Subject: Remote demolition robot for drilling and splitting, 40 a year

We hire out demolition plant. More and more of our customers break out rock and concrete inside buildings and tunnels where blasting is banned and nobody may stand near the face. We need a tracked, radio-controlled robot that drills a hole and then splits the material from inside it.

It has to pass a doorway 1.4 m wide and 2.15 m high, and weigh no more than 5.5 t for the floors and hoists that we meet. The arm must carry 500 kg of working head and tools, and reach a face 2.8 m from the machine's turning centre. Holes are 45 mm across and at least 500 mm deep. The head will be braced on the rock with 8 kN. The machine also pushes rubble aside, with 25 kN. Floors slope up to 10 degrees and are wet, dusty and full of cut reinforcement.

Sites give us 400 V three-phase from a 125 A IEC 60309 plug on a 34 mm trailing cable, and allow a motor rated at 37 kW. Water comes through a claw coupling, 40 mm between the claws. Our hose stock and test benches stop at 210 bar, so no hose may carry more. If the radio link drops, everything must stop and stay where it is.

We would take 40 machines a year and can pay about 160,000 euros each. The maker we have in mind is a steel fabricator with its own machine shop. An order this size will not pay for casting patterns or press dies, and two fitters will build each machine.

Our own mechanics service the fleet in the yard, so they must be able to get at everything with a crane and hand tools.

The designer's answer:

**What the doorway, the hole and the cable fix**

The doorway limits the machine while it travels, not while it works. The 5.5 t limit leaves little for steadying the arm with weight alone. Tool and reach give the main load: 500 kg at the far end of the head. The other loads are 8 kN along the head and 25 kN on the blade.

The supply allows a 37 kW motor. A 75 cm³ pump at 1,480 rpm gives 111 L/min, which at 18 MPa is 33 kW of oil power. I work at 18 MPa and relieve at 19.5. A relief valve passes its flow only above its setting, so one set at 21, the hose limit, would overload the hoses.

**One hole, two tools**

The splitter must enter the hole that the drill has just left. That decides the head.

| Choice | Options | Decision |
|---|---|---|
| Changing tools | Swap heads; fix both tools side by side; swing both on a mast | Mast. Swapping loses the hole. Side by side, the operator must shift the boom 296 mm by eye |
| Arm | Boom with an extra link; single boom | Single boom. It reaches 3.13 m, so another link adds only a cylinder, pins and mass |
| Stance | Tracks spread to the doorway's 1.4 m; folding legs | Legs, see below |
| Tracks | Rubber; steel chain | Steel, because cut reinforcement slices rubber |
| Ballast | Concrete; steel slab | Slab. The same 0.103 m³ in concrete is about 250 kg, not 809 |

Both tools sit 230 mm from the mast's axis, 80° apart. A hydraulic actuator swings the mast between two adjustable stop screws, 40° each way, which puts one tool where the other was. The tools weigh 74 kg and ask for at most 74 × 9.81 × 0.23 = 167 N m. The carriages add to that, and the actuator gives 1,000.

Each tool has its own carriage with 700 mm of feed. With the stinger at the beam's foot on the rock, the bit goes 620 mm deep. The extended wedge reaches 602 mm, so 18 mm remains.

The wedge is driven by 45 MPa on a 75 mm piston: 198 kN. The intensifier is inside the splitter, so no hose sees that pressure. With flanks of 1 in 50 and friction of 0.1, each side pushes with 198 / (2 × 0.12) = 825 kN.

A feed screw can stall at 8 to 11 kN. The 22 mm drill steel, 855 mm from chuck to bit face and taken as free beyond the chuck, buckles at about 8 kN. While a hole is being started, the drill's feed is therefore held to 2.5 MPa, about 3 kN.

**Standing still while reaching sideways**

The worst case is the arm across the machine on a 10° slope. I take the boom as 220 kg and the centre of mass as 0.9 m up.

- Tracks at the doorway's limit, 1,100 mm between centres: restoring over tipping moment is 1.4.
- Legs, with pads 1,330 mm apart at full depth: 1.7.

Legs win, and the tracks can stay 1,200 mm wide overall. At full depth each pad lifts 114 kN × 82 mm / 443 mm = 21 kN. Four give 84 kN against a weight of 49 kN.

Folded legs stand in the way of the turning housing, so the deck slews only when all four are sensed down. A leg folds only when the deck points ahead.

**Levers and cylinders**

| Motion | Worst need | Available |
|---|---|---|
| Boom lift, boom at 55°, head level | 11.2 kN m on a 261 mm lever: 43 kN | 69 kN |
| Head tilt, fully stretched | 500 kg at 1.235 m: 6.1 kN m | 69 kN × 91.5 mm = 6.3 kN m |
| Blade at full depth | 25 kN × 311 mm, on a 108 mm lever: 14.2 MPa | 18 MPa |
| Slew on a 10° slope | about 1.9 kN m | 7.6 kN m |
| Tracks | 25 kN | 2 × 2,300 N m / 131.6 mm = 35 kN |

Lift and tilt share a 70 mm bore; blade and legs share 90 mm. All seven cylinders have 40 mm rods, so rod seals and wipers are common. Away from the ports, the highest hoop stress at the hoses' limit is in the barrels of legs and blade, 100 mm over a 90 mm bore: 21 × (50² + 45²) / (50² − 45²) = 200 MPa, in S355. At the port holes it is up to three times that, so fatigue there is still to be worked out. A leg that has to hold 25 MPa on a slope, as the check below shows, brings its barrel to 238 MPa, and with the arm over a corner it can be more. The lift cylinder, taken as a bare 40 mm rod over its full 1,215 mm, buckles at 176 kN. It never pushes more than 81.

**Plate, because nobody pays for patterns**

At 40 a year and this price, structural castings are out. Plate is cut and welded, and the seats that matter are machined afterwards.

| Pieces | Material | Process and what it asks |
|---|---|---|
| Centre frame, legs, deck, tower, boom, head | S355 | Cut plate and tube, welded; the bush seats of legs, boom foot and head pivot carry 2 mm a side for boring after welding |
| Slew ring seats | S355 | Ground flat after welding, with 0.5 mm allowed |
| Track frames | S235, 10 mm | Folded channels |
| Housing | S235, 3 mm | Cut and bent sheet on 30 mm square tube |
| Tank, about 150 L | S235, 4 mm walls | Folded and welded |
| Cylinder barrels and rods | S355 | Honed; ground and hard chromed |
| Glands, pistons | Cast iron | Turned from bar |
| Pins held by keepers | 42CrMo4 | Turned, slotted, induction hardened, ground |
| Bushes | Phosphor bronze | Turned, pressed in |
| Rollers, idlers, sprockets | C45 | Machined, induction hardened |
| Guide rods | 42CrMo4 | Ground, hard chromed |
| Cutting edge | Wear steel, 450 HB | Bevelled, welded on hot |
| Counterweight | S235 slab | Flame cut, tapped |

I buy what needs special plant: chains, travel and slew drives, slew ring, rotary union, motor, pump, valves, cooler, drill and splitter.

**Oil, current and the stop circuit**

A rotary union takes oil to the tracks and to a selector valve for legs and blade. The hoses for tilt and head pass through a slot in the housing and run in clamps along the boom's back. They hang in free loops at its tip, so that the head can tilt.

The motor draws 66 A through isolator, earth-leakage breaker, contactor and soft starter. An arm on the counterweight takes the trailing cable's pull off the plug.

A lost radio link or the stop button opens a two-channel safety relay. It drops the contactor, the soft starter's enable and the supply to all valves. Sprung brakes hold tracks and slew, holding valves hold the cylinders, and the feed screws lock themselves.

**Building it, and getting back in**

1. Weld the undercarriage; fit wheels, drives and chains, then legs and blade.
2. Fit rotary union, slew ring, deck and slew drive.
3. Pin on the boom. Mount counterweight, power unit, valves, tank and cabinet.
4. Build the head on the bench and pin it on.
5. Lower the housing last.

For service, with the supply unplugged, the breather, the housing's water and gauge hoses, its earth lug and one electrical plug come off. Six bolts then free the housing, which lifts by four M16 points. The slot's back wall stays on the tower, so the boom hoses stay connected. Two side doors cover daily work.

**Check against the brief**

| Target | Verdict |
|---|---|
| Doorway 1.4 × 2.15 m | Met: 1,272 mm over the door latches; 1,913 mm to the antenna tips with the boom lowered |
| 5.5 t | To be weighed; estimate 4,960 kg |
| 500 kg at 2.8 m | Met by the cylinders at 2.8 m: with the boom at 38° and the head level, tilt gives 69 kN × 205 mm = 14.1 kN m against 6.0. At 3.13 m it has only 4 % in hand before friction, so that reach isn't shown; welds to be tested |
| 45 mm hole, 500 mm deep | Met: 620 mm |
| 8 kN on the head | Met by the cylinders: 8 kN × 1.655 m about the boom's foot is 13.2 kN m; the lift's pull gives 47 kN × 261 mm = 12.2, and the weight of boom and head over 3. Missed by the stance with the arm across a 10° slope and uphill: pressed down at 40°, the head tips the machine with 8 kN × 3.3 m = 26 kN m, and its weight resists with about 24. The pads must stand wider. Rigidity to be tested |
| 25 kN push | Missed uphill, and not sure on wet floors. Drive and cylinder meet it on the level; welds to be tested. It needs a grip of 0.51, so smooth wet concrete may not allow it. Up a 10° slope, the climb takes 8.4 kN of the tracks' 35, which leaves under 2 kN for rolling resistance, and the grip needed rises to 0.70. Ballast is no cure: at the full 5.5 t the level push still needs 0.46. Question to the buyer: is a smaller push enough on wet floors and uphill? |
| 10° slope | Tipping met by calculation, at 1.7, with the head off the rock. Holding by the legs missed; the load on a single corner pad is to be tested. With the arm across, the two low pads carry about 40 kN, and the front one takes 1,390 / 2,289 of that: 24 kN, where it lifts 21. The legs lift before the deck slews, so here the pad need only hold, but at 24 / 21 × 18 = 20.6 MPa behind a valve rated at 21. If the high front pad hangs free on an uneven floor, the low one takes that share of all 48 kN: 29 kN, at 25 MPa. With the arm over a corner it can be more. That load is still to be worked out, and from it the rating and setting of the legs' holding valves, which sit on the cylinders so that no hose sees this pressure, and the wall of the leg barrels |
| 400 V, 37 kW, 125 A plug, 34 mm cable, claw coupling | Met: 37 kW motor at 66 A, 125 A inlet, cleat for 34 mm, 40 mm between the claws |
| 210 bar in hoses | Met at the 180 bar that I work at; the relief is set at 195, which leaves 15 bar for its overshoot. Pressure peaks are to be tested: if they rise further above the setting, it must come down by the excess |
| Stop on radio loss | To be tested |
| Wet, dust, cut reinforcement | Not shown. The cabinet is IP65 and the chains are steel, but the motor's protection class must be set, and the hose loops at the head still need sleeves |
| Two fitters a machine | To be tried on the first one |
| Yard service | Met in layout; to be tried on the first machine |
| 160,000 euros | Not costed. Welded plate, shared cylinder sizes, a slab counterweight and bought drives serve it |

Trade-offs that I accept:

- The steel has no guide at the rock face. If the hole wanders, the operator must nudge the boom or the mast to find it. The feathers' tapered ends forgive about 6 mm; if trial holes wander further, a guide must be added.
- There are no position encoders; the operator steers by eye.
- The blade is 700 mm wide, so it clears a 1,200 mm path in two passes.

**What still has to change**

The model that follows doesn't yet have stronger holding valves on the legs, barrels to suit them, the wider stance for bracing uphill, sleeves on the head's hose loops, or a protection class for the motor. That holds up its release. So does the buyer's answer about the push, because the size of the travel drives hangs on it.

design.py (build123d, millimetres) builds the pieces and their assembly, and ends with product, the parts list, where each made piece names the folder of its shop programs. Its other words: bodies: what moves as one, the first standing still; joins: how the copies of a body hold; joints: a tree, each at 0 in the pose drawn; stops: copies that meet at the end of a range; loops: pins that close a linkage; couples: gears, screws, belts and cables; followers: pushed along until they touch; cables: drawn only; order: each copy with the way it comes from, and how far; show: about six seconds of the product at work; digs: goes into the ground; yearly: how many are made in a year; spec: the ratings, loads, sizes and flows of such a product; drives: what moves each axis; tools: tool points with their payload. Part 1 of 6:

FILE: design.py
"""Tracked remote demolition robot with a drill and splitter head. x forward, z up, origin under the slew axis."""

from collections import defaultdict
from math import acos, atan2, ceil, cos, degrees, dist, floor, hypot, pi, radians, sin, sqrt, tan

from build123d import *


X, Y, Z = Vector(1, 0, 0), Vector(0, 1, 0), Vector(0, 0, 1)


def polar(r, angle, centre=(0, 0)):
    return centre[0] + r * cos(radians(angle)), centre[1] + r * sin(radians(angle))


def turned(point, angle, centre=(0, 0)):
    """A point of a link, with the link's origin at centre and its x axis at that angle."""
    return polar(hypot(*point), angle + degrees(atan2(point[1], point[0])), centre)


def ring_of(count, diameter, start=0, centre=(0, 0)):
    return [polar(diameter / 2, start + 360 * k / count, centre) for k in range(count)]


def grid(xs, ys):
    return [(x, y) for x in xs for y in ys]


def both(value, centre=0):
    return centre - value, centre + value


def mirrored(half):
    """An outline from its right half."""
    return half + [(-c[0], *c[1:]) for c in reversed(half)]


# Fits and threads
RUN = 0.06  # a pin or rod under its bush
LUG_PLAY = 0.2  # a fixed pin's seat in a lug; lugs are bored singly, and welded on a dummy pin that fills their bores
BORE_STOCK, FACE_STOCK = 2, 1.5  # left in the seats of welded bearings, which are bored in line and faced after welding
PLATING = 0.025  # hard chrome, for which a rod is ground under size
LEAD_IN = 0.6  # the chamfer at the mouth of a bore in a plate
WELD_PLAY, PLASMA_PLAY = 0.6, 1.2  # a boss or tube in a laser-cut or plasma-cut hole; a dummy pin lines the bosses up
PITCH = {3: 0.5, 4: 0.7, 5: 0.8, 6: 1, 8: 1.25, 10: 1.5, 12: 1.75, 16: 2, 20: 2.5, 24: 3}
CLEAR = {3: 3.4, 4: 4.5, 5: 5.5, 6: 6.6, 8: 9, 10: 11, 12: 13.5, 16: 17.5, 20: 22}
HEXAGON = {6: (10, 4), 8: (13, 5.3), 10: (16, 6.4), 12: (18, 7.5), 16: (24, 10), 20: (30, 12.5)}  # flats, head
CAP_HEAD = {3: (5.5, 2.5), 4: (7, 3), 5: (8.5, 4), 6: (10, 5), 8: (13, 6), 10: (16, 8), 12: (18, 10), 16: (24, 14), 20: (30, 17)}  # head, key

# Pins, keepers and bushes
PIN, FOOT_PIN, TIP_PIN, LEG_PIN = 40, 60, 50, 50
PIN_END, KEEPER_BITE = 14, 6  # a pin stands out of its lug, and the keeper enters it so far
KEEPER = dict(t=6, width=28, length=80, pitch=58, screw=8)
BIG_KEEPER = dict(t=8, width=36, length=110, pitch=84, screw=10)
EYE_WIDTH, EYE_BORE, BOSS_D, SPACER_D = 50, 48, 60, 65
CLEVIS_GAP, LUG_T = 26, 20  # half the gap between two lugs
CLEVIS_SPAN = 2 * (CLEVIS_GAP + LUG_T)
AXLE, AXLE_COLLAR, BUSH_D, BUSH_L = 30, 37, 42, 25  # rollers and idlers share one bush
WHEEL_SEAL, SEAL_SEAT, OIL_PLUG = (47, 7), 8, (12, 1.5, 14)  # DIN 3760 seal 30 x 47 x 7; thread, pitch and depth for a DIN 906 plug
EYE_R, NIPPLE = 36, 6  # grease nipples are M6

# Tracks
TRACK_Y, SHOE_WIDTH, CHAIN_PITCH, SPROCKET_TEETH = 450, 300, 90, 18
LINK_IN, LINK_OUT, LINK_Y, SHOE_T, GROUSER, CHAIN_BUSH = 27, 25, (23, 43), 6, 14, 22
CHAIN_FLOAT = 3  # a side, on the sprocket and on the flanges of idler and rollers
GUIDE_HALF = LINK_Y[0] - CHAIN_FLOAT
LINK_TURN = 720 / SPROCKET_TEETH
CHAIN_R = CHAIN_PITCH / 2 / sin(radians(LINK_TURN / 2))
PIN_Z = LINK_OUT + SHOE_T + GROUSER
AXLE_Z = PIN_Z + CHAIN_R
SPROCKET_X, GROUND_LINKS = -710, 14
IDLER_X = SPROCKET_X + (GROUND_LINKS + 0.5) * CHAIN_PITCH  # with a new chain; half a pitch further forward, the shoes still clear the front legs
TOP_RUN = [297, 287, 283, 289, 301, 319, 340, 340, 324, 311, 303, 300, 300, 301]  # chain pins from the idler back
IDLER_R = CHAIN_R * cos(radians(LINK_TURN / 2)) - LINK_IN
IDLER_HALF, ROLLER_HALF, ROLLER_R = 48.5, 59, 35
ROLLER_X, ROLLER_Z = (-390, -145, 100, 345), PIN_Z + LINK_IN + ROLLER_R
TOP_ROLLER = (-80, max(TOP_RUN) - LINK_IN - ROLLER_R)
TRACK_FRAME_X, TRACK_FRAME_TOP, TRACK_FRAME_DEPTH, TRACK_FRAME_HALF, TRACK_FRAME_T = (-492, 685), 235, 160, 100, 10
BEND = 1.25  # inner radius of a fold in thick mild steel, by its thickness
TRACK_INNER = TRACK_FRAME_HALF - TRACK_FRAME_T
RAIL, RAIL_X, AXLE_FLAT = 30, (-460, 640), 20
RAIL_Y, RAIL_Z = TRACK_INNER - RAIL / 2, ROLLER_Z + AXLE_FLAT / 2
YOKE_X, YOKE_HALF, YOKE_T = IDLER_X - 152, AXLE_Z - RAIL_Z - RAIL, 40
TENSIONER_Z, BULKHEAD_X, BULKHEAD_T, BRIDGE_T, ADJUSTER_WINDOW = 186, -30, 25, 30, (390, 170)
YOKE_GUIDE, SPRING_D, SPRING_Y = 20, 72, 37
HUB_D, HUB_BOLTS, HUB_FLANGE = 160, ring_of(9, 184), (202, 13)
SPROCKET_T, SPROCKET_WEB, SPROCKET_RECESS = 2 * GUIDE_HALF, 12, (206, 1)  # the last: diameter and corner radius
HUB_BACK = -SPROCKET_WEB / 2 - HUB_FLANGE[1]
DRIVE_PILOT, DRIVE_BOLTS, DRIVE_SEAT, DRIVE_FLANGE = 165, ring_of(9, 230, 20), 80, 14
DRIVE_BRACKET_T, DRIVE_PLATE_T, FRAME_END_Z = 40, 25, (80, TRACK_FRAME_TOP)
POST_Y = ROLLER_HALF + 1

# Centre frame and slew ring
FRAME_HALF, FRAME_T, FRAME_TOP, FRAME_LID, FRAME_END_T = 200, 30, 305, 20, 15
FRAME_BELLY, FRAME_SILL = 120, 170
CROSS_TUBE, CROSS_X, CROSS_Z = (150, 70, 8), both(330), 178
CROSS_LENGTH = 2 * (TRACK_Y - TRACK_FRAME_HALF)
PEDESTAL_D, PEDESTAL_T, PEDESTAL_TOP, FLANGE_T = 580, 10, 375, 25
SEAT_STOCK, RING_HEIGHT, DECK_RING_T = 0.5, 70, 6  # both seats of the slew ring are welded clamped to a flat fixture, and then ground
RING_Z = PEDESTAL_TOP + FLANGE_T - SEAT_STOCK
RING_D, RACE_D, MODULE, RING_TEETH, PINION_TEETH, SHIFT, BACKLASH = 700, 596, 6, 80, 16, 0.3, 0.3
INNER_BOLTS, OUTER_BOLTS = ring_of(24, 536, 7.5), ring_of(24, 655, 7.5)
PINION_X, PINION_Z, PINION_WIDTH = -MODULE * (RING_TEETH - PINION_TEETH) / 2, RING_Z + 7, 52
SPLINES, PINION_BORE, SPLINE_D, SPLINE_WIDTH = 10, 42, 52, 6  # DIN 5464, 10 x 42 x 52
SLEW_PILOT, SLEW_BOLTS = 150, ring_of(8, 184, 22.5)
RING_DOWELS, SLEW_DOWELS, DOWEL_SEAT = ring_of(2, 655), ring_of(2, 184, 90), 11.98  # one jig reams all four, and so sets the pinion's mesh
RING_ACCESS, ACCESS_D, TEETH_NIPPLE, RACE_NIPPLES = INNER_BOLTS[0], 50, polar(238, -145), (-120, 60)
SENSOR, HOME_SENSOR, HOME_FLAG = (12, 1), (-20, -125), (14, 12)  # thread and pitch; where the deck is sensed to point ahead, and the flag's section
UNION_BOLTS, UNION_TAPS = ring_of(4, 160, 45), ring_of(4, 100, 45)
TORQUE_PEG, TORQUE_ARM_T, UNION_FLOAT = (110, 0), 8, 4  # the arm stands so far over the deck, and its fork slides on the peg
HOSE_HOLE, LASHING_HOLE = (-574, 200), (42, 255)  # the second: from the frame's end, and height
SELECTOR_X, SELECTOR_BOLTS = 640, grid(both(60), both(40))
SUPPORT_HOSE_Z, PORT_PITCH = 265, 32

# Outriggers: points across the machine, as (y, z)
OUTRIGGER_X = (899, -1390)
LEG_PIVOT, LEG_LENGTH, LEG_FOLD, LEG_SWING = (222, 215), 485, 76, 100
ANCHOR_REACH, ANCHOR_LEAD = 115, 25  # the cylinder's lever is 82 or more once a pad is down: 21 kN a pad at working pressure
LEG_ANCHOR = polar(ANCHOR_REACH, LEG_FOLD + ANCHOR_LEAD, LEG_PIVOT)
LEG_HALF, LEG_T, LEG_EDGE, LEG_BACK = 69, 12, 45, 60
LEG_TUBE, LEG_BUSH = 60, (EYE_BORE, 40)
LEG_TAIL, LEG_SENSOR = 82, polar(70, 160, LEG_PIVOT)  # the tail covers the sensor while the leg is down
BRACKET_GAP, BRACKET_T = LEG_HALF + 1, 20
BRACKET_FACE = BRACKET_GAP + BRACKET_T
FRAME_X = (OUTRIGGER_X[1] + BRACKET_FACE, OUTRIGGER_X[0] - BRACKET_FACE)
PAD, PAD_DROP, PAD_GAP, PAD_SWING = (110, 180, 12), 63, LEG_HALF + 0.5, 15
PAD_SPAN = 2 * (PAD_GAP + LEG_T)
TWIN_ENDS = (PIN / 2 - KEEPER_BITE, ANCHOR_REACH - LEG_PIN / 2 + KEEPER_BITE)
TWIN_MIDDLE = polar(sum(TWIN_ENDS) / 2, LEG_FOLD + ANCHOR_LEAD, LEG_PIVOT)
TWIN_PITCH = 32

# Blade: points in the side view, as (x, z); those of a link are in its own frame
BLADE_PIVOT, BLADE_ANCHOR, BLADE_ANGLE, BLADE_RANGE = (1058, 195), (1038, 345), 10, (-18, 19)
BLADE_BACK, BLADE_HALF, BLADE_END_T, ARM_Y, BRACE_T = 457, 350, 12, 106, 25
ARM_ROOT = (-150, -45)
BOARD_CENTRE, BOARD_R, BOARD_T, BOARD_ARC = (BLADE_BACK + 375, -10), 310, 10, (173, 210)
EDGE = (75, 12, 4)  # cutting edge: width, thickness, and the land under its bevel
LUG_ROOT = BLADE_ANCHOR[0] - OUTRIGGER_X[0] - BRACKET_FACE
BLADE_EYE = (BLADE_BACK - BRACE_T - LUG_ROOT, -90)

# Deck, tower and housing
DECK_Z, DECK_T = round(RING_Z + RING_HEIGHT + DECK_RING_T - SEAT_STOCK), 40
DECK_TOP = DECK_Z + DECK_T
UNION_SHOULDER = DECK_TOP + UNION_FLOAT - FRAME_TOP - FRAME_LID
HOOD_X, HOOD_HALF, HOOD_TOP, HOOD_SEAM, SHOULDER_R, SKIN = (-1005, 535), 600, 1405, 1285, 105, 3
HOOD_INNER = HOOD_HALF - SKIN
HOOD_PLAY = 6  # between the welded housing and the deck, with all that stands on it
SLOT_HALF, SLOT_X, NOSE_X, NOSE_TOP = 205, 245, 740, 1355
DOOR_X, DOOR_Z, DOOR_GAP = (-687, 113), (520, 1250), 3
WINDOWS = {"Front trim": ((-290, 755), (110, 190)), "Boom trim": ((0, 1340), (190, 96)), "Lift trim": ((0, 1102), (170, 44))}  # for hoses: centre (y, z) and size
HATCH, HATCH_SCREWS = (180, 220, 240), ring_of(4, 200, 45)  # opening, cover, ring
SIDE_HATCH = (410, 790)  # for pressure filter, accumulator and the tower's pins
HINGE_X, HINGE_Z, HINGE_SCREWS, HINGE_STANDOFF = DOOR_X[1] + DOOR_GAP / 2, (595, 885, 1175), (24, 28), 8
LATCH, LATCH_THREAD = (-655, 885), 22
DOOR_SWING, STAY_ENDS, STAY_TUBE, STAY_EYE, STAY_LUG_T, STAY_RISE = 110, (-5, -335), 295, 16, 12, 3  # the stay's ends on sill and door
SILL, SILL_Y, SILL_BOLTS = (40, 20), HOOD_INNER - 20, (-940, -480, 440)
SILL_BOLT_Y, SILL_HOLE, SILL_WASHER = 570, 22, (35, 13, 5)  # each bolt floats 5 all round in the deck, over a DIN 6340 washer
POST, POST_T, POST_X = 30, 2, (DOOR_X[0] - 8, 185)
LIFTING_POINTS = grid((POST_X[0] + 40, POST_X[1] - 40), [440])  # M16, for eye bolts
SILL_X, POST_LENGTH = (HOOD_X[0] + 15, HOOD_X[1] - 15), HOOD_SEAM - DECK_TOP - SILL[1]
HEADER_LENGTH, BOW_LENGTH = POST_X[1] - POST_X[0] - POST, 2 * (HOOD_HALF - SHOULDER_R)
TOWER_GAP, TOWER_T, TOWER_X, TOWER_BACK_X = 95, 30, (325, 720), 350
SLOT_POSTS = grid(both(70), (736, 1045))  # the slot's back stays on the tower, so the housing lifts off with the boom's hoses in place
WATER_INLET = (690, -162, 485)
BEACON, BREATHER, SIGNAL = (-765, -300), (230, -380), (470, 400)
ANTENNAS = [(-937, -300), (-965, 20), (-950, 105)]
LAMP, FAR_LAMP, GAUGE = (-465, 1365), (600, 400), (-450, 1200)
VALVE_BOX = dict(y=(-500, -380), z=(875, 1050), depth=115)
HANDLE_X, HANDLE, HANDLE_ANGLE = 340, (110, 40, 10, 15), 45  # width, height, rod, bend
INLET, INLET_X, STOP_BUTTON, RESET_BUTTON = (-440, 1110), -895, (440, 1200), (360, 1200)
ARM_TIP, ARM_FOOT_Z, ARM_FOOT_HALF, CABLE_ARM_T = (-1420, 1150), (535, 745), 70, 15  # the trailing cable drops clear of legs and tracks
ARM_BOLTS, CLEAT_BOLTS = grid(both(45), (ARM_FOOT_Z[0] + 25, ARM_FOOT_Z[1] - 25)), ring_of(2, 56, 120)
INLET_SCREWS = grid(both(52), both(52))

# Under the housing
WEIGHT_X, WEIGHT_HALF, WEIGHT_HEIGHT = (-995, -795), 548, 470
WEIGHT_MID = sum(WEIGHT_X) / 2
WEIGHT_BOLTS, COOLER_BOLTS, WEIGHT_EYES = grid(both(50), both(440)), grid(both(50), both(300)), grid([0], both(342))
INLET_FEET = grid([INLET_X - 60 - WEIGHT_MID], both(55, INLET[0]))
MOTOR_AT, MOTOR_HEIGHT, MOUNT_HEIGHT = (-65, 325), 225, 50  # IEC 225S, feet and flange
MOTOR_FEET, MOTOR_BOLTS, BELL_LENGTH = grid((-149, -435), both(178)), ring_of(8, 400, 22.5), 230
PUMP_BOLTS, PUMP_SHAFT, PUMP_KEY = [(0, z) for z in both(90.5)], 31.75, (7.94, 19.5)  # SAE C, two bolts
TANK_X, TANK_Y, TANK_Z, TANK_T, TANK_LID = (-200, 470), (-525, -215), (570, 1335), 4, 8  # a spanner reaches the slew ring's bolts under it
TANK_BOLTS = grid((TANK_X[0] - 35, TANK_X[1] + 35), (-500, -370))
RETURN_FILTER, SUCTION, FILTER_BOLTS = (-80, -375), (135, 670), ring_of(4, 140, 45)
SIGHT_GAUGE, LEVEL_SWITCH, NECK_TOP = [(-60, z) for z in (1020, 1147)], (380, -375), 1435
DRAIN, TANK_BOSS = (-120, 596), (40, 15)
CASE_DRAINS = {"pump": (140, 1000), "tracks": (-45, 900), "slew": (-170, 960)}  # each has its own boss under the oil, past valves, cooler and filter
EARTH_BOLT, EARTH_WASHER, EARTH_LUG = (-750, -380), (15, 8.4, 0.8), (18, 26, 2)  # the lug: where its barrel stands, how high, and its palm's thickness
VALVE_Y, VALVE_X, VALVE_LEG = -70, (-680, -340), (400, 150, 8)
VALVE_BOLTS, VALVE_FEET = grid(VALVE_X, both(55, VALVE_Y)), grid((VALVE_X[0] + 68, VALVE_X[1] - 68), both(50, VALVE_Y))
CABINET, CABINET_AT, DAMPER_HEIGHT = (410, 690, 220), (-475, -300), 40
CABINET_TOP = DECK_TOP + DAMPER_HEIGHT + CABINET[1]
CABINET_FEET = grid(both(160, CABINET_AT[0]), both(70, CABINET_AT[1] - CABINET[2] / 2))
PANEL, PANEL_SCREWS, COVER_SCREWS = (350, 620, 5), grid(both(160), both(295)), grid(both(190), both(330))
PRESSURE_FILTER, ACCUMULATOR = (330, 500), (655, 290)
SWITCHGEAR = {  # centre on the panel, and width, height, depth
    "Isolator": ((-110, 240), (75, 100, 80)),
    "Breaker": ((0, 205), (100, 140, 85)),
    "Contactor": ((-100, 40), (100, 220, 130)),
    "Soft starter": ((-100, -198), (93, 175, 139)),
    "Receiver": ((55, -240), (150, 90, 50)),
    "Earth bar": ((115, 205), (48, 70, 30)),
}
DIN_AT, DIN_LENGTH = (65, 20), 200
DIN_MODULES = {"Power supply": (-52, (65, 125, 125)), "Control breaker": (12, (54, 90, 75)), "Safety relay": (54, (22.5, 100, 115)), "Phase relay": (80, (22.5, 90, 100))}
BOARD, BOARD_AT = (200, 120, 1.6), (58, -113)
BOARD_HOLES = grid(both(95), both(55)) + grid([0], both(18))
BOARD_PLUGS = {"J1": (-74, 52), "J19": (-52, 52), "J2": (-34, 52), **{f"J{3 + k}": (-8 + 26 * k, 52) for k in range(4)},
               **{f"J{number}": (-80 + 16 * k, -52) for k, number in enumerate((7, 8, 9, 10, 11, 12, 17, 13, 14, 15, 18))}}
SECTION_X, KNOB_HOLE = [154 - 44 * k for k in range(8)], 48
ENTRY_THREAD, ENTRY_Z = 50, 171
CABLE_ENTRIES = {"Mains entry": (-160, 9, ring_of(6, 24)), "Motor entry": (-85, 9, ring_of(4, 22, 18)), "Cable entry": (110, 6, ring_of(8, 28, 10))}  # place, and the cables that its seal grips
HOOD_PLUG, HOOD_PLUG_SCREWS = (CABINET_AT[0], -375), grid(both(65), both(16))  # size 24 B
ROOF_HATCHES = (RETURN_FILTER, HOOD_PLUG)

# Boom
BOOM_FOOT, BOOM_LENGTH, BOOM_ANGLE, BOOM_RANGE = (395, 1238), 1500, 27, (-20, 55)
BOOM_TIP = polar(BOOM_LENGTH, BOOM_ANGLE, BOOM_FOOT)
BOOM_HALF, BOOM_T, BOOM_PLATE, BOOM_TOP, BOOM_BOTTOM = 90, 12, 10, 68, -72
BOOM_INNER = BOOM_HALF - BOOM_T
BOOM_BOX = (70, 1330)
LIFT_ANCHOR, LIFT_BASE, TILT_BASE = (470, 800), (885, -128), (965, -168)
FOOT_TUBE, FOOT_BUSH, FOOT_BOSS = 90, (70, 60), 90
TIP_TUBE, TIP_BUSH, TIP_BOSS = 75, (60, 50), (70, 18)
CLAMP_X, CLAMP_PITCH = (200, 480, 760), 130

# Head: x runs down the beam from the tip pin, z away from the boom
HEAD_ANGLE, TILT_RANGE, TILT_EYE, INDEX_RANGE = -58, (-10, 76), (410, 30), 40
BEAM, BEAM_T, BEAM_X, BEAM_BACK = 120, 8, (-73, 1065), 95
BEAM_Z, BEAM_FRONT = BEAM_BACK + BEAM / 2, BEAM_BACK + BEAM
STINGER_LENGTH, BEAM_FOOT_T, BEAM_CAP_T = 135, 25, 12
MAST_Z, MAST_T, HEAD_PLATE_X, FOOT_PLATE_X = 290, 25, 25, 935
FEED, CARRIAGE_GAP, ROD_SEAT, JOURNAL_SEAT = 700, 105, 12, 5
BUFFER = 15  # once it is squeezed by a third, the heads of the carriage's post screws meet the plate and take the stall
GUIDE_BUSH, GUIDE_FLANGE, GUIDE_TAIL = 56, (64, 8), 15  # its seat, and how it stands out on each side of its plate
FED = {"drill": 70, "splitter": 70}  # how far each carriage stands from its upper stop
CARRIAGE_X = HEAD_PLATE_X + MAST_T + BUFFER
SCREW_Y, GUIDES, CARRIAGE_POSTS, BUFFER_AT = 140, [(45, 45), (185, 45)], [(96, 50), (134, 62)], (88, 16)  # across the mast, as (y, z)
MAST_STAY, MAST_STAY_D, MAST_HALF = (225, -50), 25, 225
TOOL_RADIUS, SPLITTER_BEARING = 230, 145
DRILL_BEARING = SPLITTER_BEARING - 2 * INDEX_RANGE  # from stop to stop, the index puts one tool where the other was
INDEX_STOP, STOP_LUG_T = (95, -152), 40  # the tip of a stop screw, from the mast's axis
DRILL_AT, SPLITTER_AT = polar(TOOL_RADIUS, DRILL_BEARING), polar(TOOL_RADIUS, SPLITTER_BEARING)
TOOL_D, TOOL_BLOCK, TOOL_BOLTS, TOOL_DOWELS = 90, (140, 100), grid(both(58), both(35)), grid(both(60), [0])
SCREW_D, SCREW_LEAD, JOURNAL, THRUST_BEARING = 28, 5, 20, (47, 20.6)
LANTERN, SPIGOT, MOTOR_EAR, MOTOR_FLANGE, NUT_BOLTS = (70, 80), 2, 48, 12, ring_of(4, 58)
LANTERN_FLANGE, LANTERN_TURN = (116, 82, 12), 90 - INDEX_RANGE  # diameter, width over the flats, thickness; a flat faces the beam at the end of the index
EAR_BOLTS, LANTERN_BOLTS, KEY_HOLE = ring_of(2, 2 * MOTOR_EAR), ring_of(4, 88, 45), 14
INDEX_SQUARE, INDEX_PILOT, INDEX_BOLTS = 36, 70, ring_of(4, 136, 45)
COUPLING_KEY, COUPLING_PIN, PIN_SEAT = (6, 12.8), 12, 7.97
STEEL_GUIDE_X, TIE_RODS, TIE_TUBE, BIT_X, WEDGE_STROKE = 510, TOOL_BOLTS[::2], (18, 11), 1215, 200
STEEL_D, STEEL_BUSH = 22, 30
TOOL_VALVE, TOOL_VALVE_BOLTS = (255, 100), grid((-105, 0, 105), [35])
TOOL_VALVE_HALF, TOOL_VALVE_T, TOOL_PORTS_Y = 125, 60, -55
BEAM_TAPS = [(TOOL_VALVE[1] + z - BEAM_Z, TOOL_VALVE[0] + x - BEAM_X[0]) for x, z in TOOL_VALVE_BOLTS]
WATER_PIPE, WATER_Z = (575, 790), 55

# Cylinders: two bores and one rod; lengths along them are from the base pin
RAM = dict(word="", bore=70, barrel=80, collar=90, thread=74, seal_root=63.4, eye=EYE_R, eye_bore=EYE_BORE, pin=PIN)
LEG_RAM = dict(word="Leg ", bore=90, barrel=100, collar=110, thread=94, seal_root=83.4, eye=40, eye_bore=56, pin=LEG_PIN)
BLADE_RAM = dict(LEG_RAM, eye=EYE_R, eye_bore=EYE_BORE, pin=PIN)  # dozing pulls it out, and at any depth its rod side holds more than the tracks push
ROD_D, ROD_CHAMFER, ROD_LEAD_IN = 40, 1.5, (0.4, 4)
GROUND_ROD = ROD_D - RUN - 2 * PLATING
ROD_SOCKET = ROD_D - RUN + 0.02  # a guide rod's seat in the mast's plates
EYE_FOOT, BASE_T, BASE_STOP, PISTON_L, GLAND_L, COLLAR_L, GLAND_FLANGE = 40, 10, 58, 48, 58, 37, 8
SOCKET_L, SOCKET_STEP = 5, 0.4  # the collar's socket is centred on the barrel's end, which is ground so much a side
PORT_FROM_BASE, PORT_FROM_GLAND, PORT_HEIGHT = 63, 65, 16
PRESSURES = (18, 21)  # MPa: working, and the hoses' limit, which no peak may pass
RELIEF_PRESSURE = 19.5  # MPa: a relief valve passes the pump's flow only above its setting
FEED_PRESSURE = 9  # MPa: a stalled feed motor gives 23 N m, and its screw 8 to 11 kN
COLLARING_PRESSURE = 2.5  # MPa: 3 kN at most until the bit is in its hole, for the free steel buckles at 8


def ram(pivot, fixed, moving, angles, size=RAM):
    """Closed length, stroke and gland face of the cylinder between a fixed point and a point of a link that swings through these angles."""
    closed, opened = sorted(dist(fixed, turned(moving, a, pivot)) for a in angles)
    stroke = opened - closed
    return dict(size, closed=closed, stroke=stroke, gland=BASE_STOP + PISTON_L + stroke + GLAND_L)


RAMS = {
    "Lift": ram(BOOM_FOOT, LIFT_ANCHOR, LIFT_BASE, BOOM_RANGE),
    "Tilt": ram((BOOM_LENGTH, 0), TILT_BASE, TILT_EYE, [HEAD_ANGLE - BOOM_ANGLE + a for a in TILT_RANGE]),
    "Blade": ram(BLADE_PIVOT, BLADE_ANCHOR, BLADE_EYE, [BLADE_ANGLE + a for a in BLADE_RANGE], BLADE_RAM),
    "Leg": ram(LEG_PIVOT, LEG_ANCHOR, (LEG_LENGTH, 0), (LEG_FOLD, LEG_FOLD - LEG_SWING), LEG_RAM),
}


# Features that the pieces are built from


def outline(corners, plane=Plane.XY):
    """A sketch through corners (x, y), or (x, y, radius) where they are rounded."""
    with BuildSketch(plane) as sketch:
        Polygon(*[c[:2] for c in corners], align=None)
        for radius in sorted({c[2] for c in corners if len(c) > 2}):
            fillet([sketch.vertices().sort_by_distance((*c[:2], 0))[0] for c in corners if c[2:] == (radius,)], radius)
    return sketch.sketch


def oblong(xs, ys, radius=0):
    return [(x, y, radius) if radius else (x, y) for x, y in ((xs[0], ys[0]), (xs[1], ys[0]), (xs[1], ys[1]), (xs[0], ys[1]))]


def lug(radius, *corners):
    """A sketch round the origin whose flanks run out to the corners, which go anticlockwise."""
    first, last = (degrees(atan2(y, x) + way * acos(radius / hypot(x, y))) for (x, y), way in ((corners[0], -1), (corners[-1], 1)))
    with BuildSketch() as sketch:
        with BuildLine():
            Polyline(polar(radius, first), *corners, polar(radius, last))
            ThreePointArc(polar(radius, last), polar(radius, last + (first - last) % 360 / 2), polar(radius, first))
        make_face()
    return sketch.sketch


def circles(d, spots, plane=Plane.XY):
    with BuildSketch(plane) as sketch:
        with Locations(*spots):
            Circle(d / 2)
    return sketch.sketch


def slots(length, width, spots, angle=0, plane=Plane.XY):
    with BuildSketch(plane) as sketch:
        with Locations(*spots):
            SlotOverall(length, width, angle)
    return sketch.sketch


def folded(path, t, radius, plane=Plane.YZ):
    """The section of a sheet that lies to the left of path, with this inner radius at each bend."""
    ways = [degrees(atan2(b[1] - a[1], b[0] - a[0])) for a, b in zip(path, path[1:])]
    near, far = [path[0]], [polar(t, ways[0] + 90, path[0])]
    for corner, before, after in zip(path[1:], ways, ways[1:]):
        bend = (after - before + 180) % 360 - 180
        near.append((*corner, radius + t * (bend > 0)))
        far.append((*polar(t / cos(radians(bend / 2)), before + bend / 2 + 90, corner), radius + t * (bend < 0)))
    return outline(near + [path[-1], polar(t, ways[-1] + 90, path[-1])] + far[::-1], plane)


def cut(sketch, depth=None):
    """Takes a sketch away: through all, or so deep along its normal."""
    extrude(sketch, depth or 3000, both=not depth, mode=Mode.SUBTRACT)


def holes(d, spots=((0, 0),), plane=Plane.XY, depth=None):
    cut(circles(d, spots, plane), depth)


def boss_hole(d, play, spot=(0, 0)):
    """A cut hole for a boss that is centred on spot, and lies on the hole's bottom to be welded."""
    holes(d + play, [(spot[0], spot[1] + play / 2 - RUN / 2)])


def block(xs, ys, zs, radius=0, mode=Mode.ADD):
    extrude(outline(oblong(sorted(xs), sorted(ys), radius), Plane.XY.offset(min(zs))), abs(zs[1] - zs[0]), mode=mode)


def drum(d, span, spots=((0, 0),), plane=Plane.XY, mode=Mode.ADD):
    extrude(circles(d, spots, plane.offset(min(span))), abs(span[1] - span[0]), mode=mode)


def hexagon(flats, span):
    extrude(outline(ring_of(6, flats / cos(pi / 6)), Plane.XY.offset(min(span))), abs(span[1] - span[0]))


def spin(profile, plane=Plane.XY, mode=Mode.ADD):
    """Revolves a profile (r, z) about the plane's normal."""
    revolve(outline(profile, Plane(plane.origin, plane.x_dir, -plane.y_dir)), Axis(plane.origin, plane.z_dir), mode=mode)


def bores(d, t, spots=((0, 0),)):
    """Fits through a plate, with a lead-in at both faces."""
    r = d / 2
    for spot in spots:
        spin([(0, 0), (r + LEAD_IN, 0), (r, LEAD_IN), (r, t - LEAD_IN), (r + LEAD_IN, t), (0, t)], Plane((*spot, 0)), Mode.SUBTRACT)


def seats(d, depth, spots, face):
    """Flat-bottomed fits with a lead-in, from the plate's underside (face 0) or from its top."""
    r = d / 2
    for spot in spots:
        spin([(0, 0), (r + LEAD_IN, 0), (r, LEAD_IN), (r, depth), (0, depth)], Plane((*spot, face), z_dir=-Z if face else Z), Mode.SUBTRACT)


def tapped(d, depth, point, into):
    """A blind thread: its core hole goes three pitches deeper, and ends in the drill's point."""
    core, floor_ = (d - PITCH[d]) / 2, depth + 3 * PITCH[d]
    spin([(0, 0), (d / 2, 0), (d / 2, depth), (core, depth), (core, floor_), (0, floor_ + 0.6 * core)], Plane(point, z_dir=into), Mode.SUBTRACT)


def sleeve(outer, inner, length, edge=0.5):
    """The profile of a bush, boss or tube, chamfered at all four edges."""
    a, b = inner / 2, outer / 2
    return [(a + edge, 0), (b - edge, 0), (b, edge), (b, length - edge), (b - edge, length), (a + edge, length), (a, length - edge), (a, edge)]


def press(seat):
    """How much a bronze bush stands over its seat."""
    return min(0.09, round(0.002 * seat, 2))


def bush(seat, bore, length):
    """A bush before it is pressed in, which closes its bore to size."""
    return sleeve(seat + press(seat), bore + round(0.8 * press(seat), 2), length)


def grease_hole(d, radius, z):
    """A hole along -y, from the rim at that radius to the axis."""
    holes(d, [(0, z)], Plane.XZ.offset(-radius), radius)


def shaft(d, length, edge=1):
    return [(0, 0), (d / 2 - edge, 0), (d / 2, edge), (d / 2, length - edge), (d / 2 - edge, length), (0, length)]


def keyway(key, span, mode=Mode.SUBTRACT, play=0):
    block((0, key[1] - 6 * play), both(key[0] / 2 - play / 2), span, mode=mode)


def splines(play=0):
    """The corners of a straight-sided spline's teeth, each from a little inside the bore."""
    half, root = SPLINE_WIDTH / 2 - play / 2, PINION_BORE / 2 - 1
    tip = SPLINE_D / 2 - 6 * play
    return [turned(c, 360 * k / SPLINES) for k in range(SPLINES) for c in ((root, -half), (tip, -half), (tip, half), (root, half))]


def keeper_screws(centre, angle, d=PIN):
    """Where the screws of a pin's keeper stand, on the side that the angle points to."""
    keeper = KEEPER if d == PIN else BIG_KEEPER
    return [turned((d / 2 - KEEPER_BITE + keeper["width"] / 2, y), angle, centre) for y in both(keeper["pitch"] / 2)]


def gear(teeth, root, tip, backlash):
    """Involute teeth between two radii; the first one is centred on +x."""
    base = MODULE * teeth / 2 * cos(radians(20))
    involute = lambda r: tan(acos(min(base / r, 1))) - acos(min(base / r, 1))
    half = lambda r: degrees((pi / 2 + 2 * SHIFT * tan(radians(20)) - backlash / MODULE) / teeth + involute(MODULE * teeth / 2) - involute(r))
    start, fillet_ = max(root, base), degrees(0.34 * MODULE / root) * (root < base)
    foot = half(root) + fillet_
    radii = [start + (tip - start) * f for f in ((0, 0.1, 0.25, 0.5, 0.75, 1) if root < base else (0, 0.5, 1))]
    with BuildSketch() as sketch:
        with BuildLine():
            for middle in (360 * k / teeth for k in range(teeth)):
                for way in (-1, 1):
                    flank = [polar(r, middle + way * half(r)) for r in radii]
                    if root < base:
                        ThreePointArc(polar(root, middle + way * foot), polar(root + 0.13 * MODULE, middle + way * (half(root) + 0.29 * fillet_)), flank[0])
                        Spline(*flank)
                    else:
                        ThreePointArc(*flank)
                RadiusArc(polar(tip, middle + half(tip)), polar(tip, middle - half(tip)), tip)
                RadiusArc(polar(root, middle + 360 / teeth - foot), polar(root, middle + foot), root)
        make_face()
    return sketch.sketch


# Standard parts


def make_bolt(d, length):
    flats, head = HEXAGON[d]
    with BuildPart() as p:
        hexagon(flats, (0, head))
        spin([(0, 0), (flats, 0), (flats, head / 2), (flats / 2, head), (0, head)], mode=Mode.INTERSECT)
        spin([(0, 0), (d / 2, 0), (d / 2, 0.6 - length), (d / 2 - 0.6, -length), (0, -length)])
    return p.part


def make_cap_screw(d, length):
    head, key = CAP_HEAD[d]
    with BuildPart() as p:
        spin([(0, d), (head / 2 - d / 10, d), (head / 2, 0.9 * d), (head / 2, 0), (d / 2, 0), (d / 2, 0.4 - length), (d / 2 - 0.4, -length), (0, -length)])
        cut(outline(ring_of(6, key / cos(pi / 6)), Plane.XY.offset(0.45 * d)), d)
    return p.part


def make_button_screw(d, length):
    with BuildPart() as p:
        spin([(0, 0.55 * d), (0.4 * d, 0.55 * d), (0.79 * d, 0.22 * d), (0.875 * d, 0.08 * d), (0.875 * d, 0), (d / 2, 0), (d / 2, -length), (0, -length)])
        cut(outline(ring_of(6, 4 / cos(pi / 6)), Plane.XY.offset(0.2 * d)), d)
    return p.part


def make_nut(d, flats, height):
    with BuildPart() as p:
        hexagon(flats, (0, height))
        holes(d)
    return p.part


def make_lock_nut():
    with BuildPart() as p:
        hexagon(16, (0, 8.4))
        spin([(0, 8.4), (7.5, 8.4), (7.5, 10.2), (6.4, 11.4), (0, 11.4)])
        holes(10)
    return p.part


def make_turned(profile):
    with BuildPart() as p:
        spin(profile)
    return p.part


def make_flat(xs, ys, t, radius=0):
    with BuildPart() as p:
        block(xs, ys, (0, t), radius)
    return p.part


def make_box_tube(width, height, wall, length):
    with BuildPart() as p:
        block(both(width / 2), both(height / 2), (0, length), 1.5 * wall)
        block(both(width / 2 - wall), both(height / 2 - wall), (0, length), wall / 2, Mode.SUBTRACT)
    return p.part


# Pins, keepers, bosses and bushes

PINS = {  # diameter, and the width over its lugs
    "Clevis pin": (PIN, CLEVIS_SPAN), "Outrigger pin": (PIN, 2 * BRACKET_FACE), "Belly pin": (PIN, BOOM_HALF + BOOM_INNER - 1),
    "Tower pin": (PIN, 2 * (TOWER_GAP + TOWER_T)), "Foot pin": (FOOT_PIN, 2 * (TOWER_GAP + TOWER_T)), "Tip pin": (TIP_PIN, 2 * BOOM_HALF),
    "Anchor pin": (LEG_PIN, 2 * BRACKET_FACE),
}
SLEEVES = {
    "Eye bush": bush(EYE_BORE, PIN, EYE_WIDTH),
    "Leg eye bush": bush(LEG_RAM["eye_bore"], LEG_PIN, EYE_WIDTH),
    "Leg bush": bush(LEG_BUSH[0], PIN, LEG_BUSH[1]),
    "Roller bush": bush(BUSH_D, AXLE, BUSH_L),
    "Foot bush": bush(FOOT_BUSH[0], FOOT_PIN, FOOT_BUSH[1]),
    "Tip bush": bush(TIP_BUSH[0], TIP_PIN, TIP_BUSH[1]),
    "Screw bush": bush(26, JOURNAL, MAST_T),
    "Steel bush": bush(STEEL_BUSH, STEEL_D + 1, MAST_T),
    "Bracket boss": sleeve(SPACER_D, LEG_PIN + 0.5, BRACKET_GAP - CLEVIS_GAP),
    "Leg boss": sleeve(SPACER_D, LEG_PIN + 0.5, LEG_HALF - LEG_T - CLEVIS_GAP),
    "Belly boss": sleeve(BOSS_D, PIN + LUG_PLAY, BOOM_INNER - CLEVIS_GAP),
    "Tower boss": sleeve(BOSS_D, PIN + LUG_PLAY, TOWER_GAP + TOWER_T - CLEVIS_GAP),
    "Foot boss": sleeve(FOOT_BOSS, FOOT_PIN + LUG_PLAY, TOWER_T),
    "Tip boss": sleeve(TIP_BOSS[0], TIP_PIN + LUG_PLAY, TIP_BOSS[1]),
}


def make_eye_bush(name="Eye bush"):
    with BuildPart() as p:
        spin(SLEEVES[name])
        grease_hole(5, EYE_R, EYE_WIDTH / 2)
    return p.part


def make_grease_nipple():
    """DIN 71412 A."""
    with BuildPart() as p:
        hexagon(7, (0, 3))
        spin([(0, -5.5), (NIPPLE / 2, -5.5), (NIPPLE / 2, 3), (2.2, 4.5), (2.2, 6), (3.25, 7.5), (2, 10), (0, 10)])
        holes(1.5)
    return p.part


def pin_profile(name):
    d, span = PINS[name]
    return shaft(d - RUN, span + PIN_END, 1.5)


def pin_slot(name):
    """Depth of the slot's floor from the axis, and its two flanks along the pin."""
    d, span = PINS[name]
    return d / 2 - KEEPER_BITE - 0.2, (span - 0.2, span + (BIG_KEEPER if name in ("Foot pin", "Tip pin") else KEEPER)["t"] + 0.3)


def make_pin(name):
    floor_, flanks = pin_slot(name)
    with BuildPart() as p:
        spin(pin_profile(name))
        block((floor_, 50), both(50), flanks, mode=Mode.SUBTRACT)
    return p.part


def make_keeper(sizes=KEEPER):
    with BuildPart() as p:
        block(both(sizes["width"] / 2), both(sizes["length"] / 2), (0, sizes["t"]), 4)
        holes(CLEAR[sizes["screw"]], grid([0], both(sizes["pitch"] / 2)))
    return p.part


def make_twin_keeper():
    with BuildPart() as p:
        block(both((TWIN_ENDS[1] - TWIN_ENDS[0]) / 2), both(20), (0, KEEPER["t"]), 3)
        holes(CLEAR[10], grid(both(TWIN_PITCH / 2), [0]))
    return p.part


def make_cylinder_lug():
    with BuildPart() as p:
        extrude(lug(38, (LUG_ROOT, -40), (LUG_ROOT, 40)), LUG_T)
        bores(PIN + LUG_PLAY, LUG_T)
        holes(KEEPER["screw"], keeper_screws((0, 0), 0))
    return p.part


# Cylinders

PISTON_SEAT, PISTON_SCREW = 11, 21
CORE_GROOVE, CORE_DEPTH = (5, 7.7), 1.5  # a closed groove round the rod's end, from its face: the ring in it keeps oil from the screw's hole
NOSE_R, PISTON_LAND = 28, (8, 40)
PISTON_SEAL, GUIDE_RING = (4.2, 5.5), (5.6, 1.5)  # width and depth of their grooves; the seal's is to ISO 7425-1
GUIDE_RINGS = both(10, PISTON_L / 2)
COLLAR_THREAD = (19, COLLAR_L)
GLAND_SEAL, ROD_SEAL, GLAND_THREADED = -36, (-26, -20), (-26, -12)
SEAL_GROOVE, WIPER, WIPER_MOUTH, WIPER_LIP = 48, (-6, -2), 45, 3  # the land ahead of a wiper is opened, and its lip stands out of the face
SPANNER_HOLES = ring_of(2, 66)


def base_profile(size):
    outer, spigot = size["barrel"] / 2, size["bore"] / 2 - 0.1
    return [(0, 0), (outer - 1, 0), (outer, 1), (outer, BASE_T), (spigot, BASE_T), (spigot, BASE_T + 2.5),
            (spigot - 0.5, BASE_T + 3), (NOSE_R, BASE_T + 3), (NOSE_R, BASE_STOP - EYE_FOOT), (0, BASE_STOP - EYE_FOOT)]


def collar_profile(size):
    bore, socket, outer, thread = size["bore"] / 2, size["barrel"] / 2 - SOCKET_STEP + 0.02, size["collar"] / 2, size["thread"] / 2
    return [(bore, 0), (socket, 0), (socket, 0.5 - SOCKET_L), (socket + 0.5, -SOCKET_L), (outer - 2, -SOCKET_L), (outer, 2 - SOCKET_L), (outer, COLLAR_L), (thread, COLLAR_L),
            (thread, 15), (thread - 1, 15), (bore, 13)]


def piston_profile(size):
    """The guide rings keep its land off the bore."""
    r, (rear, front), floor_ = size["bore"] / 2, PISTON_LAND, PISTON_L - PISTON_SEAT
    land, socket, root = r - 0.2, GROUND_ROD / 2 + 0.05, GROUND_ROD / 2 + CORE_DEPTH
    low, high = (floor_ + z for z in CORE_GROOVE)
    grooves = [c for z, (width, depth) in ((GUIDE_RINGS[0], GUIDE_RING), (PISTON_L / 2, PISTON_SEAL), (GUIDE_RINGS[1], GUIDE_RING))
               for c in ((land, z - width / 2), (r - depth, z - width / 2), (r - depth, z + width / 2), (land, z + width / 2))]
    return [(16.5, 0), (NOSE_R, 0), (NOSE_R, rear), (land - 0.5, rear), (land, rear + 0.5), *grooves, (land, front - 0.5), (land - 0.5, front), (NOSE_R, front), (NOSE_R, PISTON_L),
            (socket + 0.5, PISTON_L), (socket, PISTON_L - 0.5), (socket, high), (root, high), (root, low), (socket, low), (socket, floor_),
            (10.5, floor_), (10.5, PISTON_SCREW), (16.5, PISTON_SCREW)]


def wiper_housing(bore):
    """Its profile from the face, z = 0, down to a bore of that radius."""
    mouth, root = WIPER_MOUTH / 2, SEAL_GROOVE / 2
    return [(mouth + 0.5, 0), (mouth, -0.5), (mouth, WIPER[1]), (root, WIPER[1]), (root, WIPER[0]), (bore, WIPER[0])]


def gland_profile(size):
    """z = 0 is the outer face. Its land ends inside the collar."""
    r, land, thread, root, outer, nose = ROD_D / 2, size["bore"] / 2 - 0.05, size["thread"] / 2, size["seal_root"] / 2, size["collar"] / 2, -GLAND_L
    return [(r, nose), (NOSE_R, nose), (NOSE_R, -44), (land - 1, -44), (land, -41), (land, GLAND_SEAL - 2.6), (root, GLAND_SEAL - 2.6), (root, GLAND_SEAL + 2.6),
            (land, GLAND_SEAL + 2.6), (land, GLAND_THREADED[0] - 2), (thread, GLAND_THREADED[0]), (thread, GLAND_THREADED[1]), (thread - 1.5, GLAND_THREADED[1]), (thread - 1.5, -GLAND_FLANGE),
            (outer, -GLAND_FLANGE), (outer, -1), (outer - 1, 0), *wiper_housing(r),
            (r, ROD_SEAL[1]), (SEAL_GROOVE / 2, ROD_SEAL[1]), (SEAL_GROOVE / 2, ROD_SEAL[0]), (r, ROD_SEAL[0])]


def make_gland(size=RAM):
    with BuildPart() as p:
        spin(gland_profile(size))
        for x, y in SPANNER_HOLES:
            spin([(0, 0), (3, 0), (3, 5), (0, 6.8)], Plane((x, y, 0), z_dir=-Z), Mode.SUBTRACT)
    return p.part


def barrel_length(kind):
    return RAMS[kind]["gland"] - GLAND_FLANGE - COLLAR_L - EYE_FOOT - BASE_T


def barrel_ports(kind):
    return [z - EYE_FOOT - BASE_T for z in (PORT_FROM_BASE, RAMS[kind]["gland"] - PORT_FROM_GLAND)]


def make_barrel(kind):
    d, end = RAMS[kind]["barrel"], barrel_length(kind)
    with BuildPart() as p:
        drum(d, (0, end - SOCKET_L - 1))
        drum(d - 2 * SOCKET_STEP, (0, end))
        holes(RAMS[kind]["bore"])
        holes(8, [(0, z) for z in barrel_ports(kind)], Plane.YZ, d)
    return p.part


def rod_length(kind):
    return RAMS[kind]["closed"] - EYE_FOOT - BASE_STOP - PISTON_L + PISTON_SEAT


def make_rod(kind):
    """Chamfer and cone at its piston end lead it through the wiper and the seal."""
    r, ends = GROUND_ROD / 2, shaft(GROUND_ROD, rod_length(kind), ROD_CHAMFER)
    with BuildPart() as p:
        spin([*ends[:2], (r - ROD_LEAD_IN[0], ROD_CHAMFER - ROD_LEAD_IN[0]), (r, ROD_LEAD_IN[1]), *ends[3:]])
        tapped(20, 38, (0, 0, 0), Z)
    return p.part


def make_cylinder_eye(size=RAM):
    with BuildPart() as p:
        extrude(lug(size["eye"], *grid([EYE_FOOT], both(size["eye"] - 8))), EYE_WIDTH)
        bores(size["eye_bore"], EYE_WIDTH)
        grease_hole(NIPPLE, size["eye"], EYE_WIDTH / 2)
    return p.part


def port_face(size):
    return size["barrel"] / 2 + PORT_HEIGHT


def make_port(size=RAM):
    """Saddle boss with a G1/4 thread; its origin is on the barrel's axis."""
    with BuildPart() as p:
        drum(22, (30, port_face(size)))
        holes(size["barrel"], plane=Plane.YZ)
        holes(8)
        holes(13.2, plane=Plane.XY.offset(port_face(size)), depth=-12)
    return p.part


def make_holding_valve():
    with BuildPart() as p:
        block((-20, 60), both(28), (0, 42), 3)
        drum(13.2, (-10, 0))
        drum(22, (-42, -20), [(0, 12)], Plane.YZ)
        holes(7, depth=-10)
    return p.part


def make_piston_seal(size=RAM):
    r, (width, depth) = size["bore"] / 2, PISTON_SEAL
    with BuildPart() as p:
        spin([(r - depth, -width / 2), (r - 0.3, -width / 2), (r + 0.5, -1), (r + 0.5, 1), (r - 0.3, width / 2), (r - depth, width / 2)])
    return p.part


def make_guide_ring(size=RAM):
    width, depth = GUIDE_RING
    with BuildPart() as p:
        drum(size["bore"] - RUN, both(width / 2 - 0.05))
        holes(size["bore"] - 2 * depth)
        block((0, -size["bore"]), both(1), both(width), mode=Mode.SUBTRACT)
    return p.part


def make_o_ring(bore, cord):
    with BuildPart() as p:
        Torus((bore + cord) / 2, cord / 2)
    return p.part


def make_rod_seal():
    r, width = ROD_D / 2, ROD_SEAL[1] - ROD_SEAL[0]
    with BuildPart() as p:
        spin([(r - 0.7, 0), (SEAL_GROOVE / 2, 0), (SEAL_GROOVE / 2, width), (r + 0.2, width)])
    return p.part


def make_wiper():
    """z = 0 is the face of its housing."""
    r, (heel, shoulder) = ROD_D / 2, WIPER
    with BuildPart() as p:
        spin([(r + 0.3, heel), (SEAL_GROOVE / 2, heel), (SEAL_GROOVE / 2, shoulder), (r + 2, shoulder), (r + 0.5, shoulder + WIPER_LIP), (r - 0.5, shoulder + WIPER_LIP), (r + 0.3, shoulder)])
    return p.part


# Tracks


def chain_pins():
    rear = [polar(CHAIN_R, 270 - LINK_TURN * k, (SPROCKET_X, AXLE_Z)) for k in range(4, 0, -1)]
    ground = [(SPROCKET_X + CHAIN_PITCH * k, PIN_Z) for k in range(GROUND_LINKS)]
    front = [polar(CHAIN_R, 270 + LINK_TURN * (k - 0.5), (IDLER_X, AXLE_Z)) for k in range(6)]
    return rear + ground + front + [(front[-1][0] - CHAIN_PITCH * k, z) for k, z in enumerate(TOP_RUN, 1)]


def make_track():
    """Sealed steel chain with triple-grouser shoes; z runs across it."""
    pins = chain_pins()
    links = [Pos((a[0] + b[0]) / 2, (a[1] + b[1]) / 2) * Rot(0, 0, degrees(atan2(b[1] - a[1], b[0] - a[0]))) for a, b in zip(pins, pins[1:] + pins[:1])]
    half, plate = CHAIN_PITCH / 2, -LINK_OUT - SHOE_T
    link = outline(mirrored([(half - 8, -LINK_OUT), (half + 16, -8), (half + 16, 8), (half - 11, LINK_IN)]))
    grousers = [c for x in (-33, 0, 33) for c in ((x - 7, plate), (x - 4, -PIN_Z), (x + 4, -PIN_Z), (x + 7, plate))]
    shoe = outline([(2 - half, plate), *grousers, (half - 2, plate), (half - 2, -LINK_OUT), (2 - half, -LINK_OUT)])
    with BuildSketch() as chain:
        with Locations(*links):
            add(link)
            Rectangle(34, 20, mode=Mode.SUBTRACT)
    with BuildSketch() as shoes:
        with Locations(*links):
            add(shoe)
    with BuildPart() as p:
        for z in (LINK_Y[0], -LINK_Y[1]):
            extrude(Pos(0, 0, z) * chain.sketch, LINK_Y[1] - LINK_Y[0])
        extrude(shoes.sketch, SHOE_WIDTH / 2, both=True)
        drum(CHAIN_BUSH, both(LINK_Y[1] + 3), pins)
    return p.part


def sprocket_outline():
    seat, step = CHAIN_BUSH / 2 + 0.05, 360 / SPROCKET_TEETH
    notch = CHAIN_R - seat / sin(radians(35))
    return outline([c for k in range(SPROCKET_TEETH) for a in [270 + step * k] for c in (polar(140, a - 7.8), (*polar(notch, a), seat), polar(140, a + 7.8))])


def make_sprocket():
    """Its rim fills the chain and guides it; the hub's flange and the screws' heads lie sunk beside its web."""
    (d, corner), depth = SPROCKET_RECESS, (SPROCKET_T - SPROCKET_WEB) / 2
    with BuildPart() as p:
        extrude(sprocket_outline(), SPROCKET_T)
        for face in (Plane.XY, Plane((0, 0, SPROCKET_T), z_dir=-Z)):
            spin([(0, 0), (d / 2, 0), (d / 2, depth, corner), (0, depth)], face, Mode.SUBTRACT)
        holes(HUB_D)
        holes(CLEAR[10], HUB_BOLTS)
    return p.part

def make_travel_motor():
    """Fixed part of the travel drive; z = 0 is the middle of the chain, +z outward."""
    face = DRIVE_FLANGE - DRIVE_SEAT
    with BuildPart() as p:
        spin([(0, -225), (60, -225), (72, -210), (72, -105), (DRIVE_PILOT / 2 - 0.3, -100), (DRIVE_PILOT / 2 - 0.3, -DRIVE_SEAT), (128, -DRIVE_SEAT), (128, face),
              (85, face), (85, HUB_BACK - 1), (50, HUB_BACK - 1), (50, 60), (0, 60)])
        holes(CLEAR[12], DRIVE_BOLTS)
    return p.part


def make_travel_hub():
    r, flange, face = HUB_D / 2 - 0.2, HUB_FLANGE[0] / 2, -SPROCKET_WEB / 2
    with BuildPart() as p:
        spin([(50.05, HUB_BACK), (flange, HUB_BACK), (flange, face), (r, face), (r, 108), (r - 3, 108), (r - 3, 110), (r, 110), (r, 122), (r - 6, 128), (0, 128), (0, 60.5), (50.05, 60.5)])
        holes(10, HUB_BOLTS)
        holes(14, ring_of(2, 100, 90), Plane.XY.offset(124), 4)  # oil plugs
    return p.part


def wheel_profile(tread, flange, flange_half, half):
    """A wheel with a centre flange, seats for a seal and a bush at each end, and a store of oil between them."""
    seal, foot = WHEEL_SEAL[0] / 2, half - SEAL_SEAT - BUSH_L
    right = [(flange, flange_half - 4), (tread, flange_half), (tread, half - 2), (tread - 2, half), (seal + 0.5, half), (seal, half - 1), (seal, half - SEAL_SEAT),
             (BUSH_D / 2 + 0.5, half - SEAL_SEAT), (BUSH_D / 2, half - SEAL_SEAT - 0.5), (BUSH_D / 2, foot), (OIL_STORE / 2, foot)]
    return right + [(r, -z) for r, z in reversed(right)]


def axle_profile(half):
    """Its collar runs in the oil between the wheel's bushes, and takes the side thrust."""
    near, far = both(half - SEAL_SEAT - BUSH_L - 0.15, AXLE_LENGTH / 2)
    ends = shaft(AXLE - RUN, AXLE_LENGTH)
    return [*ends[:3], ((AXLE - RUN) / 2, near), (AXLE_COLLAR / 2, near), (AXLE_COLLAR / 2, far), ((AXLE - RUN) / 2, far), *ends[3:]]


OIL_STORE, IDLER_FLANGE, ROLLER_FLANGE = 39.5, 112, 41
IDLER_PROFILE, ROLLER_PROFILE = wheel_profile(IDLER_R, IDLER_FLANGE, GUIDE_HALF, IDLER_HALF), wheel_profile(ROLLER_R, ROLLER_FLANGE, GUIDE_HALF, ROLLER_HALF)
AXLE_LENGTH = 2 * TRACK_INNER - 1
TOP_AXLE_PROFILE = [(0, 0), (AXLE / 2 - 1, 0), ((AXLE - RUN) / 2, 1), ((AXLE - RUN) / 2, 2 * POST_Y + 5), (26, 2 * POST_Y + 5), (26, 2 * POST_Y + 11), (23, 2 * POST_Y + 14), (0, 2 * POST_Y + 14)]
AXLE_HOLES = [(0, z) for z in both(RAIL_Y, AXLE_LENGTH / 2)]


def make_wheel(profile, flange):
    """It is filled with oil through a plug that lies sunk in its flange."""
    d, pitch, depth = OIL_PLUG
    with BuildPart() as p:
        spin(profile)
        grease_hole(d - pitch, flange, 0)
        holes(d, plane=Plane.XZ.offset(-flange), depth=depth)
    return p.part


def make_wheel_seal():
    (d, width), lip = WHEEL_SEAL, AXLE / 2 - 0.5
    with BuildPart() as p:
        spin([(lip + 1.5, 0), (d / 2 + 0.1, 0), (d / 2 + 0.1, width), (lip + 1.5, width), (lip, width - 2), (lip + 1, width / 2), (lip, 2)])
    return p.part


def make_socket_plug(d, length):
    with BuildPart() as p:
        spin([(0, 0), (d / 2, 0), (d / 2, 1 - length), (d / 2 - 1, -length), (0, -length)])
        cut(outline(ring_of(6, d / 2 / cos(pi / 6))), -length / 2)
    return p.part


def make_roller_axle():
    with BuildPart() as p:
        spin(axle_profile(ROLLER_HALF))
        for x, zs in grid((-1, 1), ((0, AXLE_LENGTH / 2 - POST_Y + 0.5), (AXLE_LENGTH / 2 + POST_Y - 0.5, AXLE_LENGTH))):
            block((x * AXLE_FLAT / 2, x * AXLE), both(AXLE), zs, mode=Mode.SUBTRACT)
        holes(CLEAR[12], AXLE_HOLES, Plane.YZ)
    return p.part


def make_top_axle():
    with BuildPart() as p:
        spin(TOP_AXLE_PROFILE)
        tapped(16, 30, (0, 0, 0), Z)
    return p.part


def make_roller_post():
    with BuildPart() as p:
        extrude(lug(28, (-55, TRACK_FRAME_TOP - TOP_ROLLER[1]), (55, TRACK_FRAME_TOP - TOP_ROLLER[1])), LUG_T)
        holes(CLEAR[16])
        seats(AXLE, 5, [(0, 0)], LUG_T)
    return p.part


def make_track_frame(side):
    """A channel that lies on its back here; a window in its inner flank lets a grease gun reach the adjuster."""
    (rear, front), half, depth = TRACK_FRAME_X, TRACK_FRAME_HALF, TRACK_FRAME_DEPTH
    with BuildPart() as p:
        extrude(folded([(-half, depth), (-half, 0), (half, 0), (half, depth)], TRACK_FRAME_T, BEND * TRACK_FRAME_T, Plane.YZ.offset(rear)), front - rear)
        cut(outline([(front - 115, depth), (front, depth - 62), (front, depth)], Plane.XZ))
        block((IDLER_X - 125, front + 30), both(54), (-1, 12), 10, Mode.SUBTRACT)
        holes(44, [(ADJUSTER_WINDOW[0], TRACK_FRAME_TOP - ADJUSTER_WINDOW[1])], Plane.XZ.offset(-side * half), side * TRACK_FRAME_T)
    return p.part


def make_roller_rail():
    with BuildPart() as p:
        block(RAIL_X, both(RAIL / 2), (0, RAIL))
        holes(12, grid(ROLLER_X, [0]))
    return p.part


def make_bulkhead():
    top, low = TRACK_FRAME_TOP - TRACK_FRAME_T - TENSIONER_Z, RAIL_Z + RAIL - TENSIONER_Z
    with BuildPart() as p:
        extrude(outline(mirrored([(TRACK_INNER, low), (TRACK_INNER, top - 15), (TRACK_INNER - 15, top)])), BULKHEAD_T)
        holes(CLEAR[20])
    return p.part


DRIVE_PLATE_X = TRACK_FRAME_X[0] - FRAME_END_T - DRIVE_PLATE_T


def end_plate(inward, t):
    """Across the track frame's rear; a socket reaches the adjuster's nut through its hole."""
    block((-TRACK_FRAME_HALF, inward), FRAME_END_Z, (0, t), 15)
    holes(48, [(0, TENSIONER_Z)])


def make_frame_end():
    with BuildPart() as p:
        end_plate(TRACK_FRAME_HALF, FRAME_END_T)
    return p.part


def make_drive_plate():
    """It carries the motor bracket, and spans from the track frame to the centre frame."""
    with BuildPart() as p:
        end_plate(TRACK_Y - FRAME_HALF, DRIVE_PLATE_T)
    return p.part


def make_motor_bracket():
    reach = DRIVE_PLATE_X - SPROCKET_X
    with BuildPart() as p:
        extrude(lug(138, (reach, -88), (reach, 50)), DRIVE_BRACKET_T)
        bores(DRIVE_PILOT, DRIVE_BRACKET_T)
        holes(12, DRIVE_BOLTS)
    return p.part


YOKE_HEEL, YOKE_BOLTS = YOKE_X + BRIDGE_T - IDLER_X, grid(both(IDLER_HALF + 0.5 + YOKE_T / 2), [0])
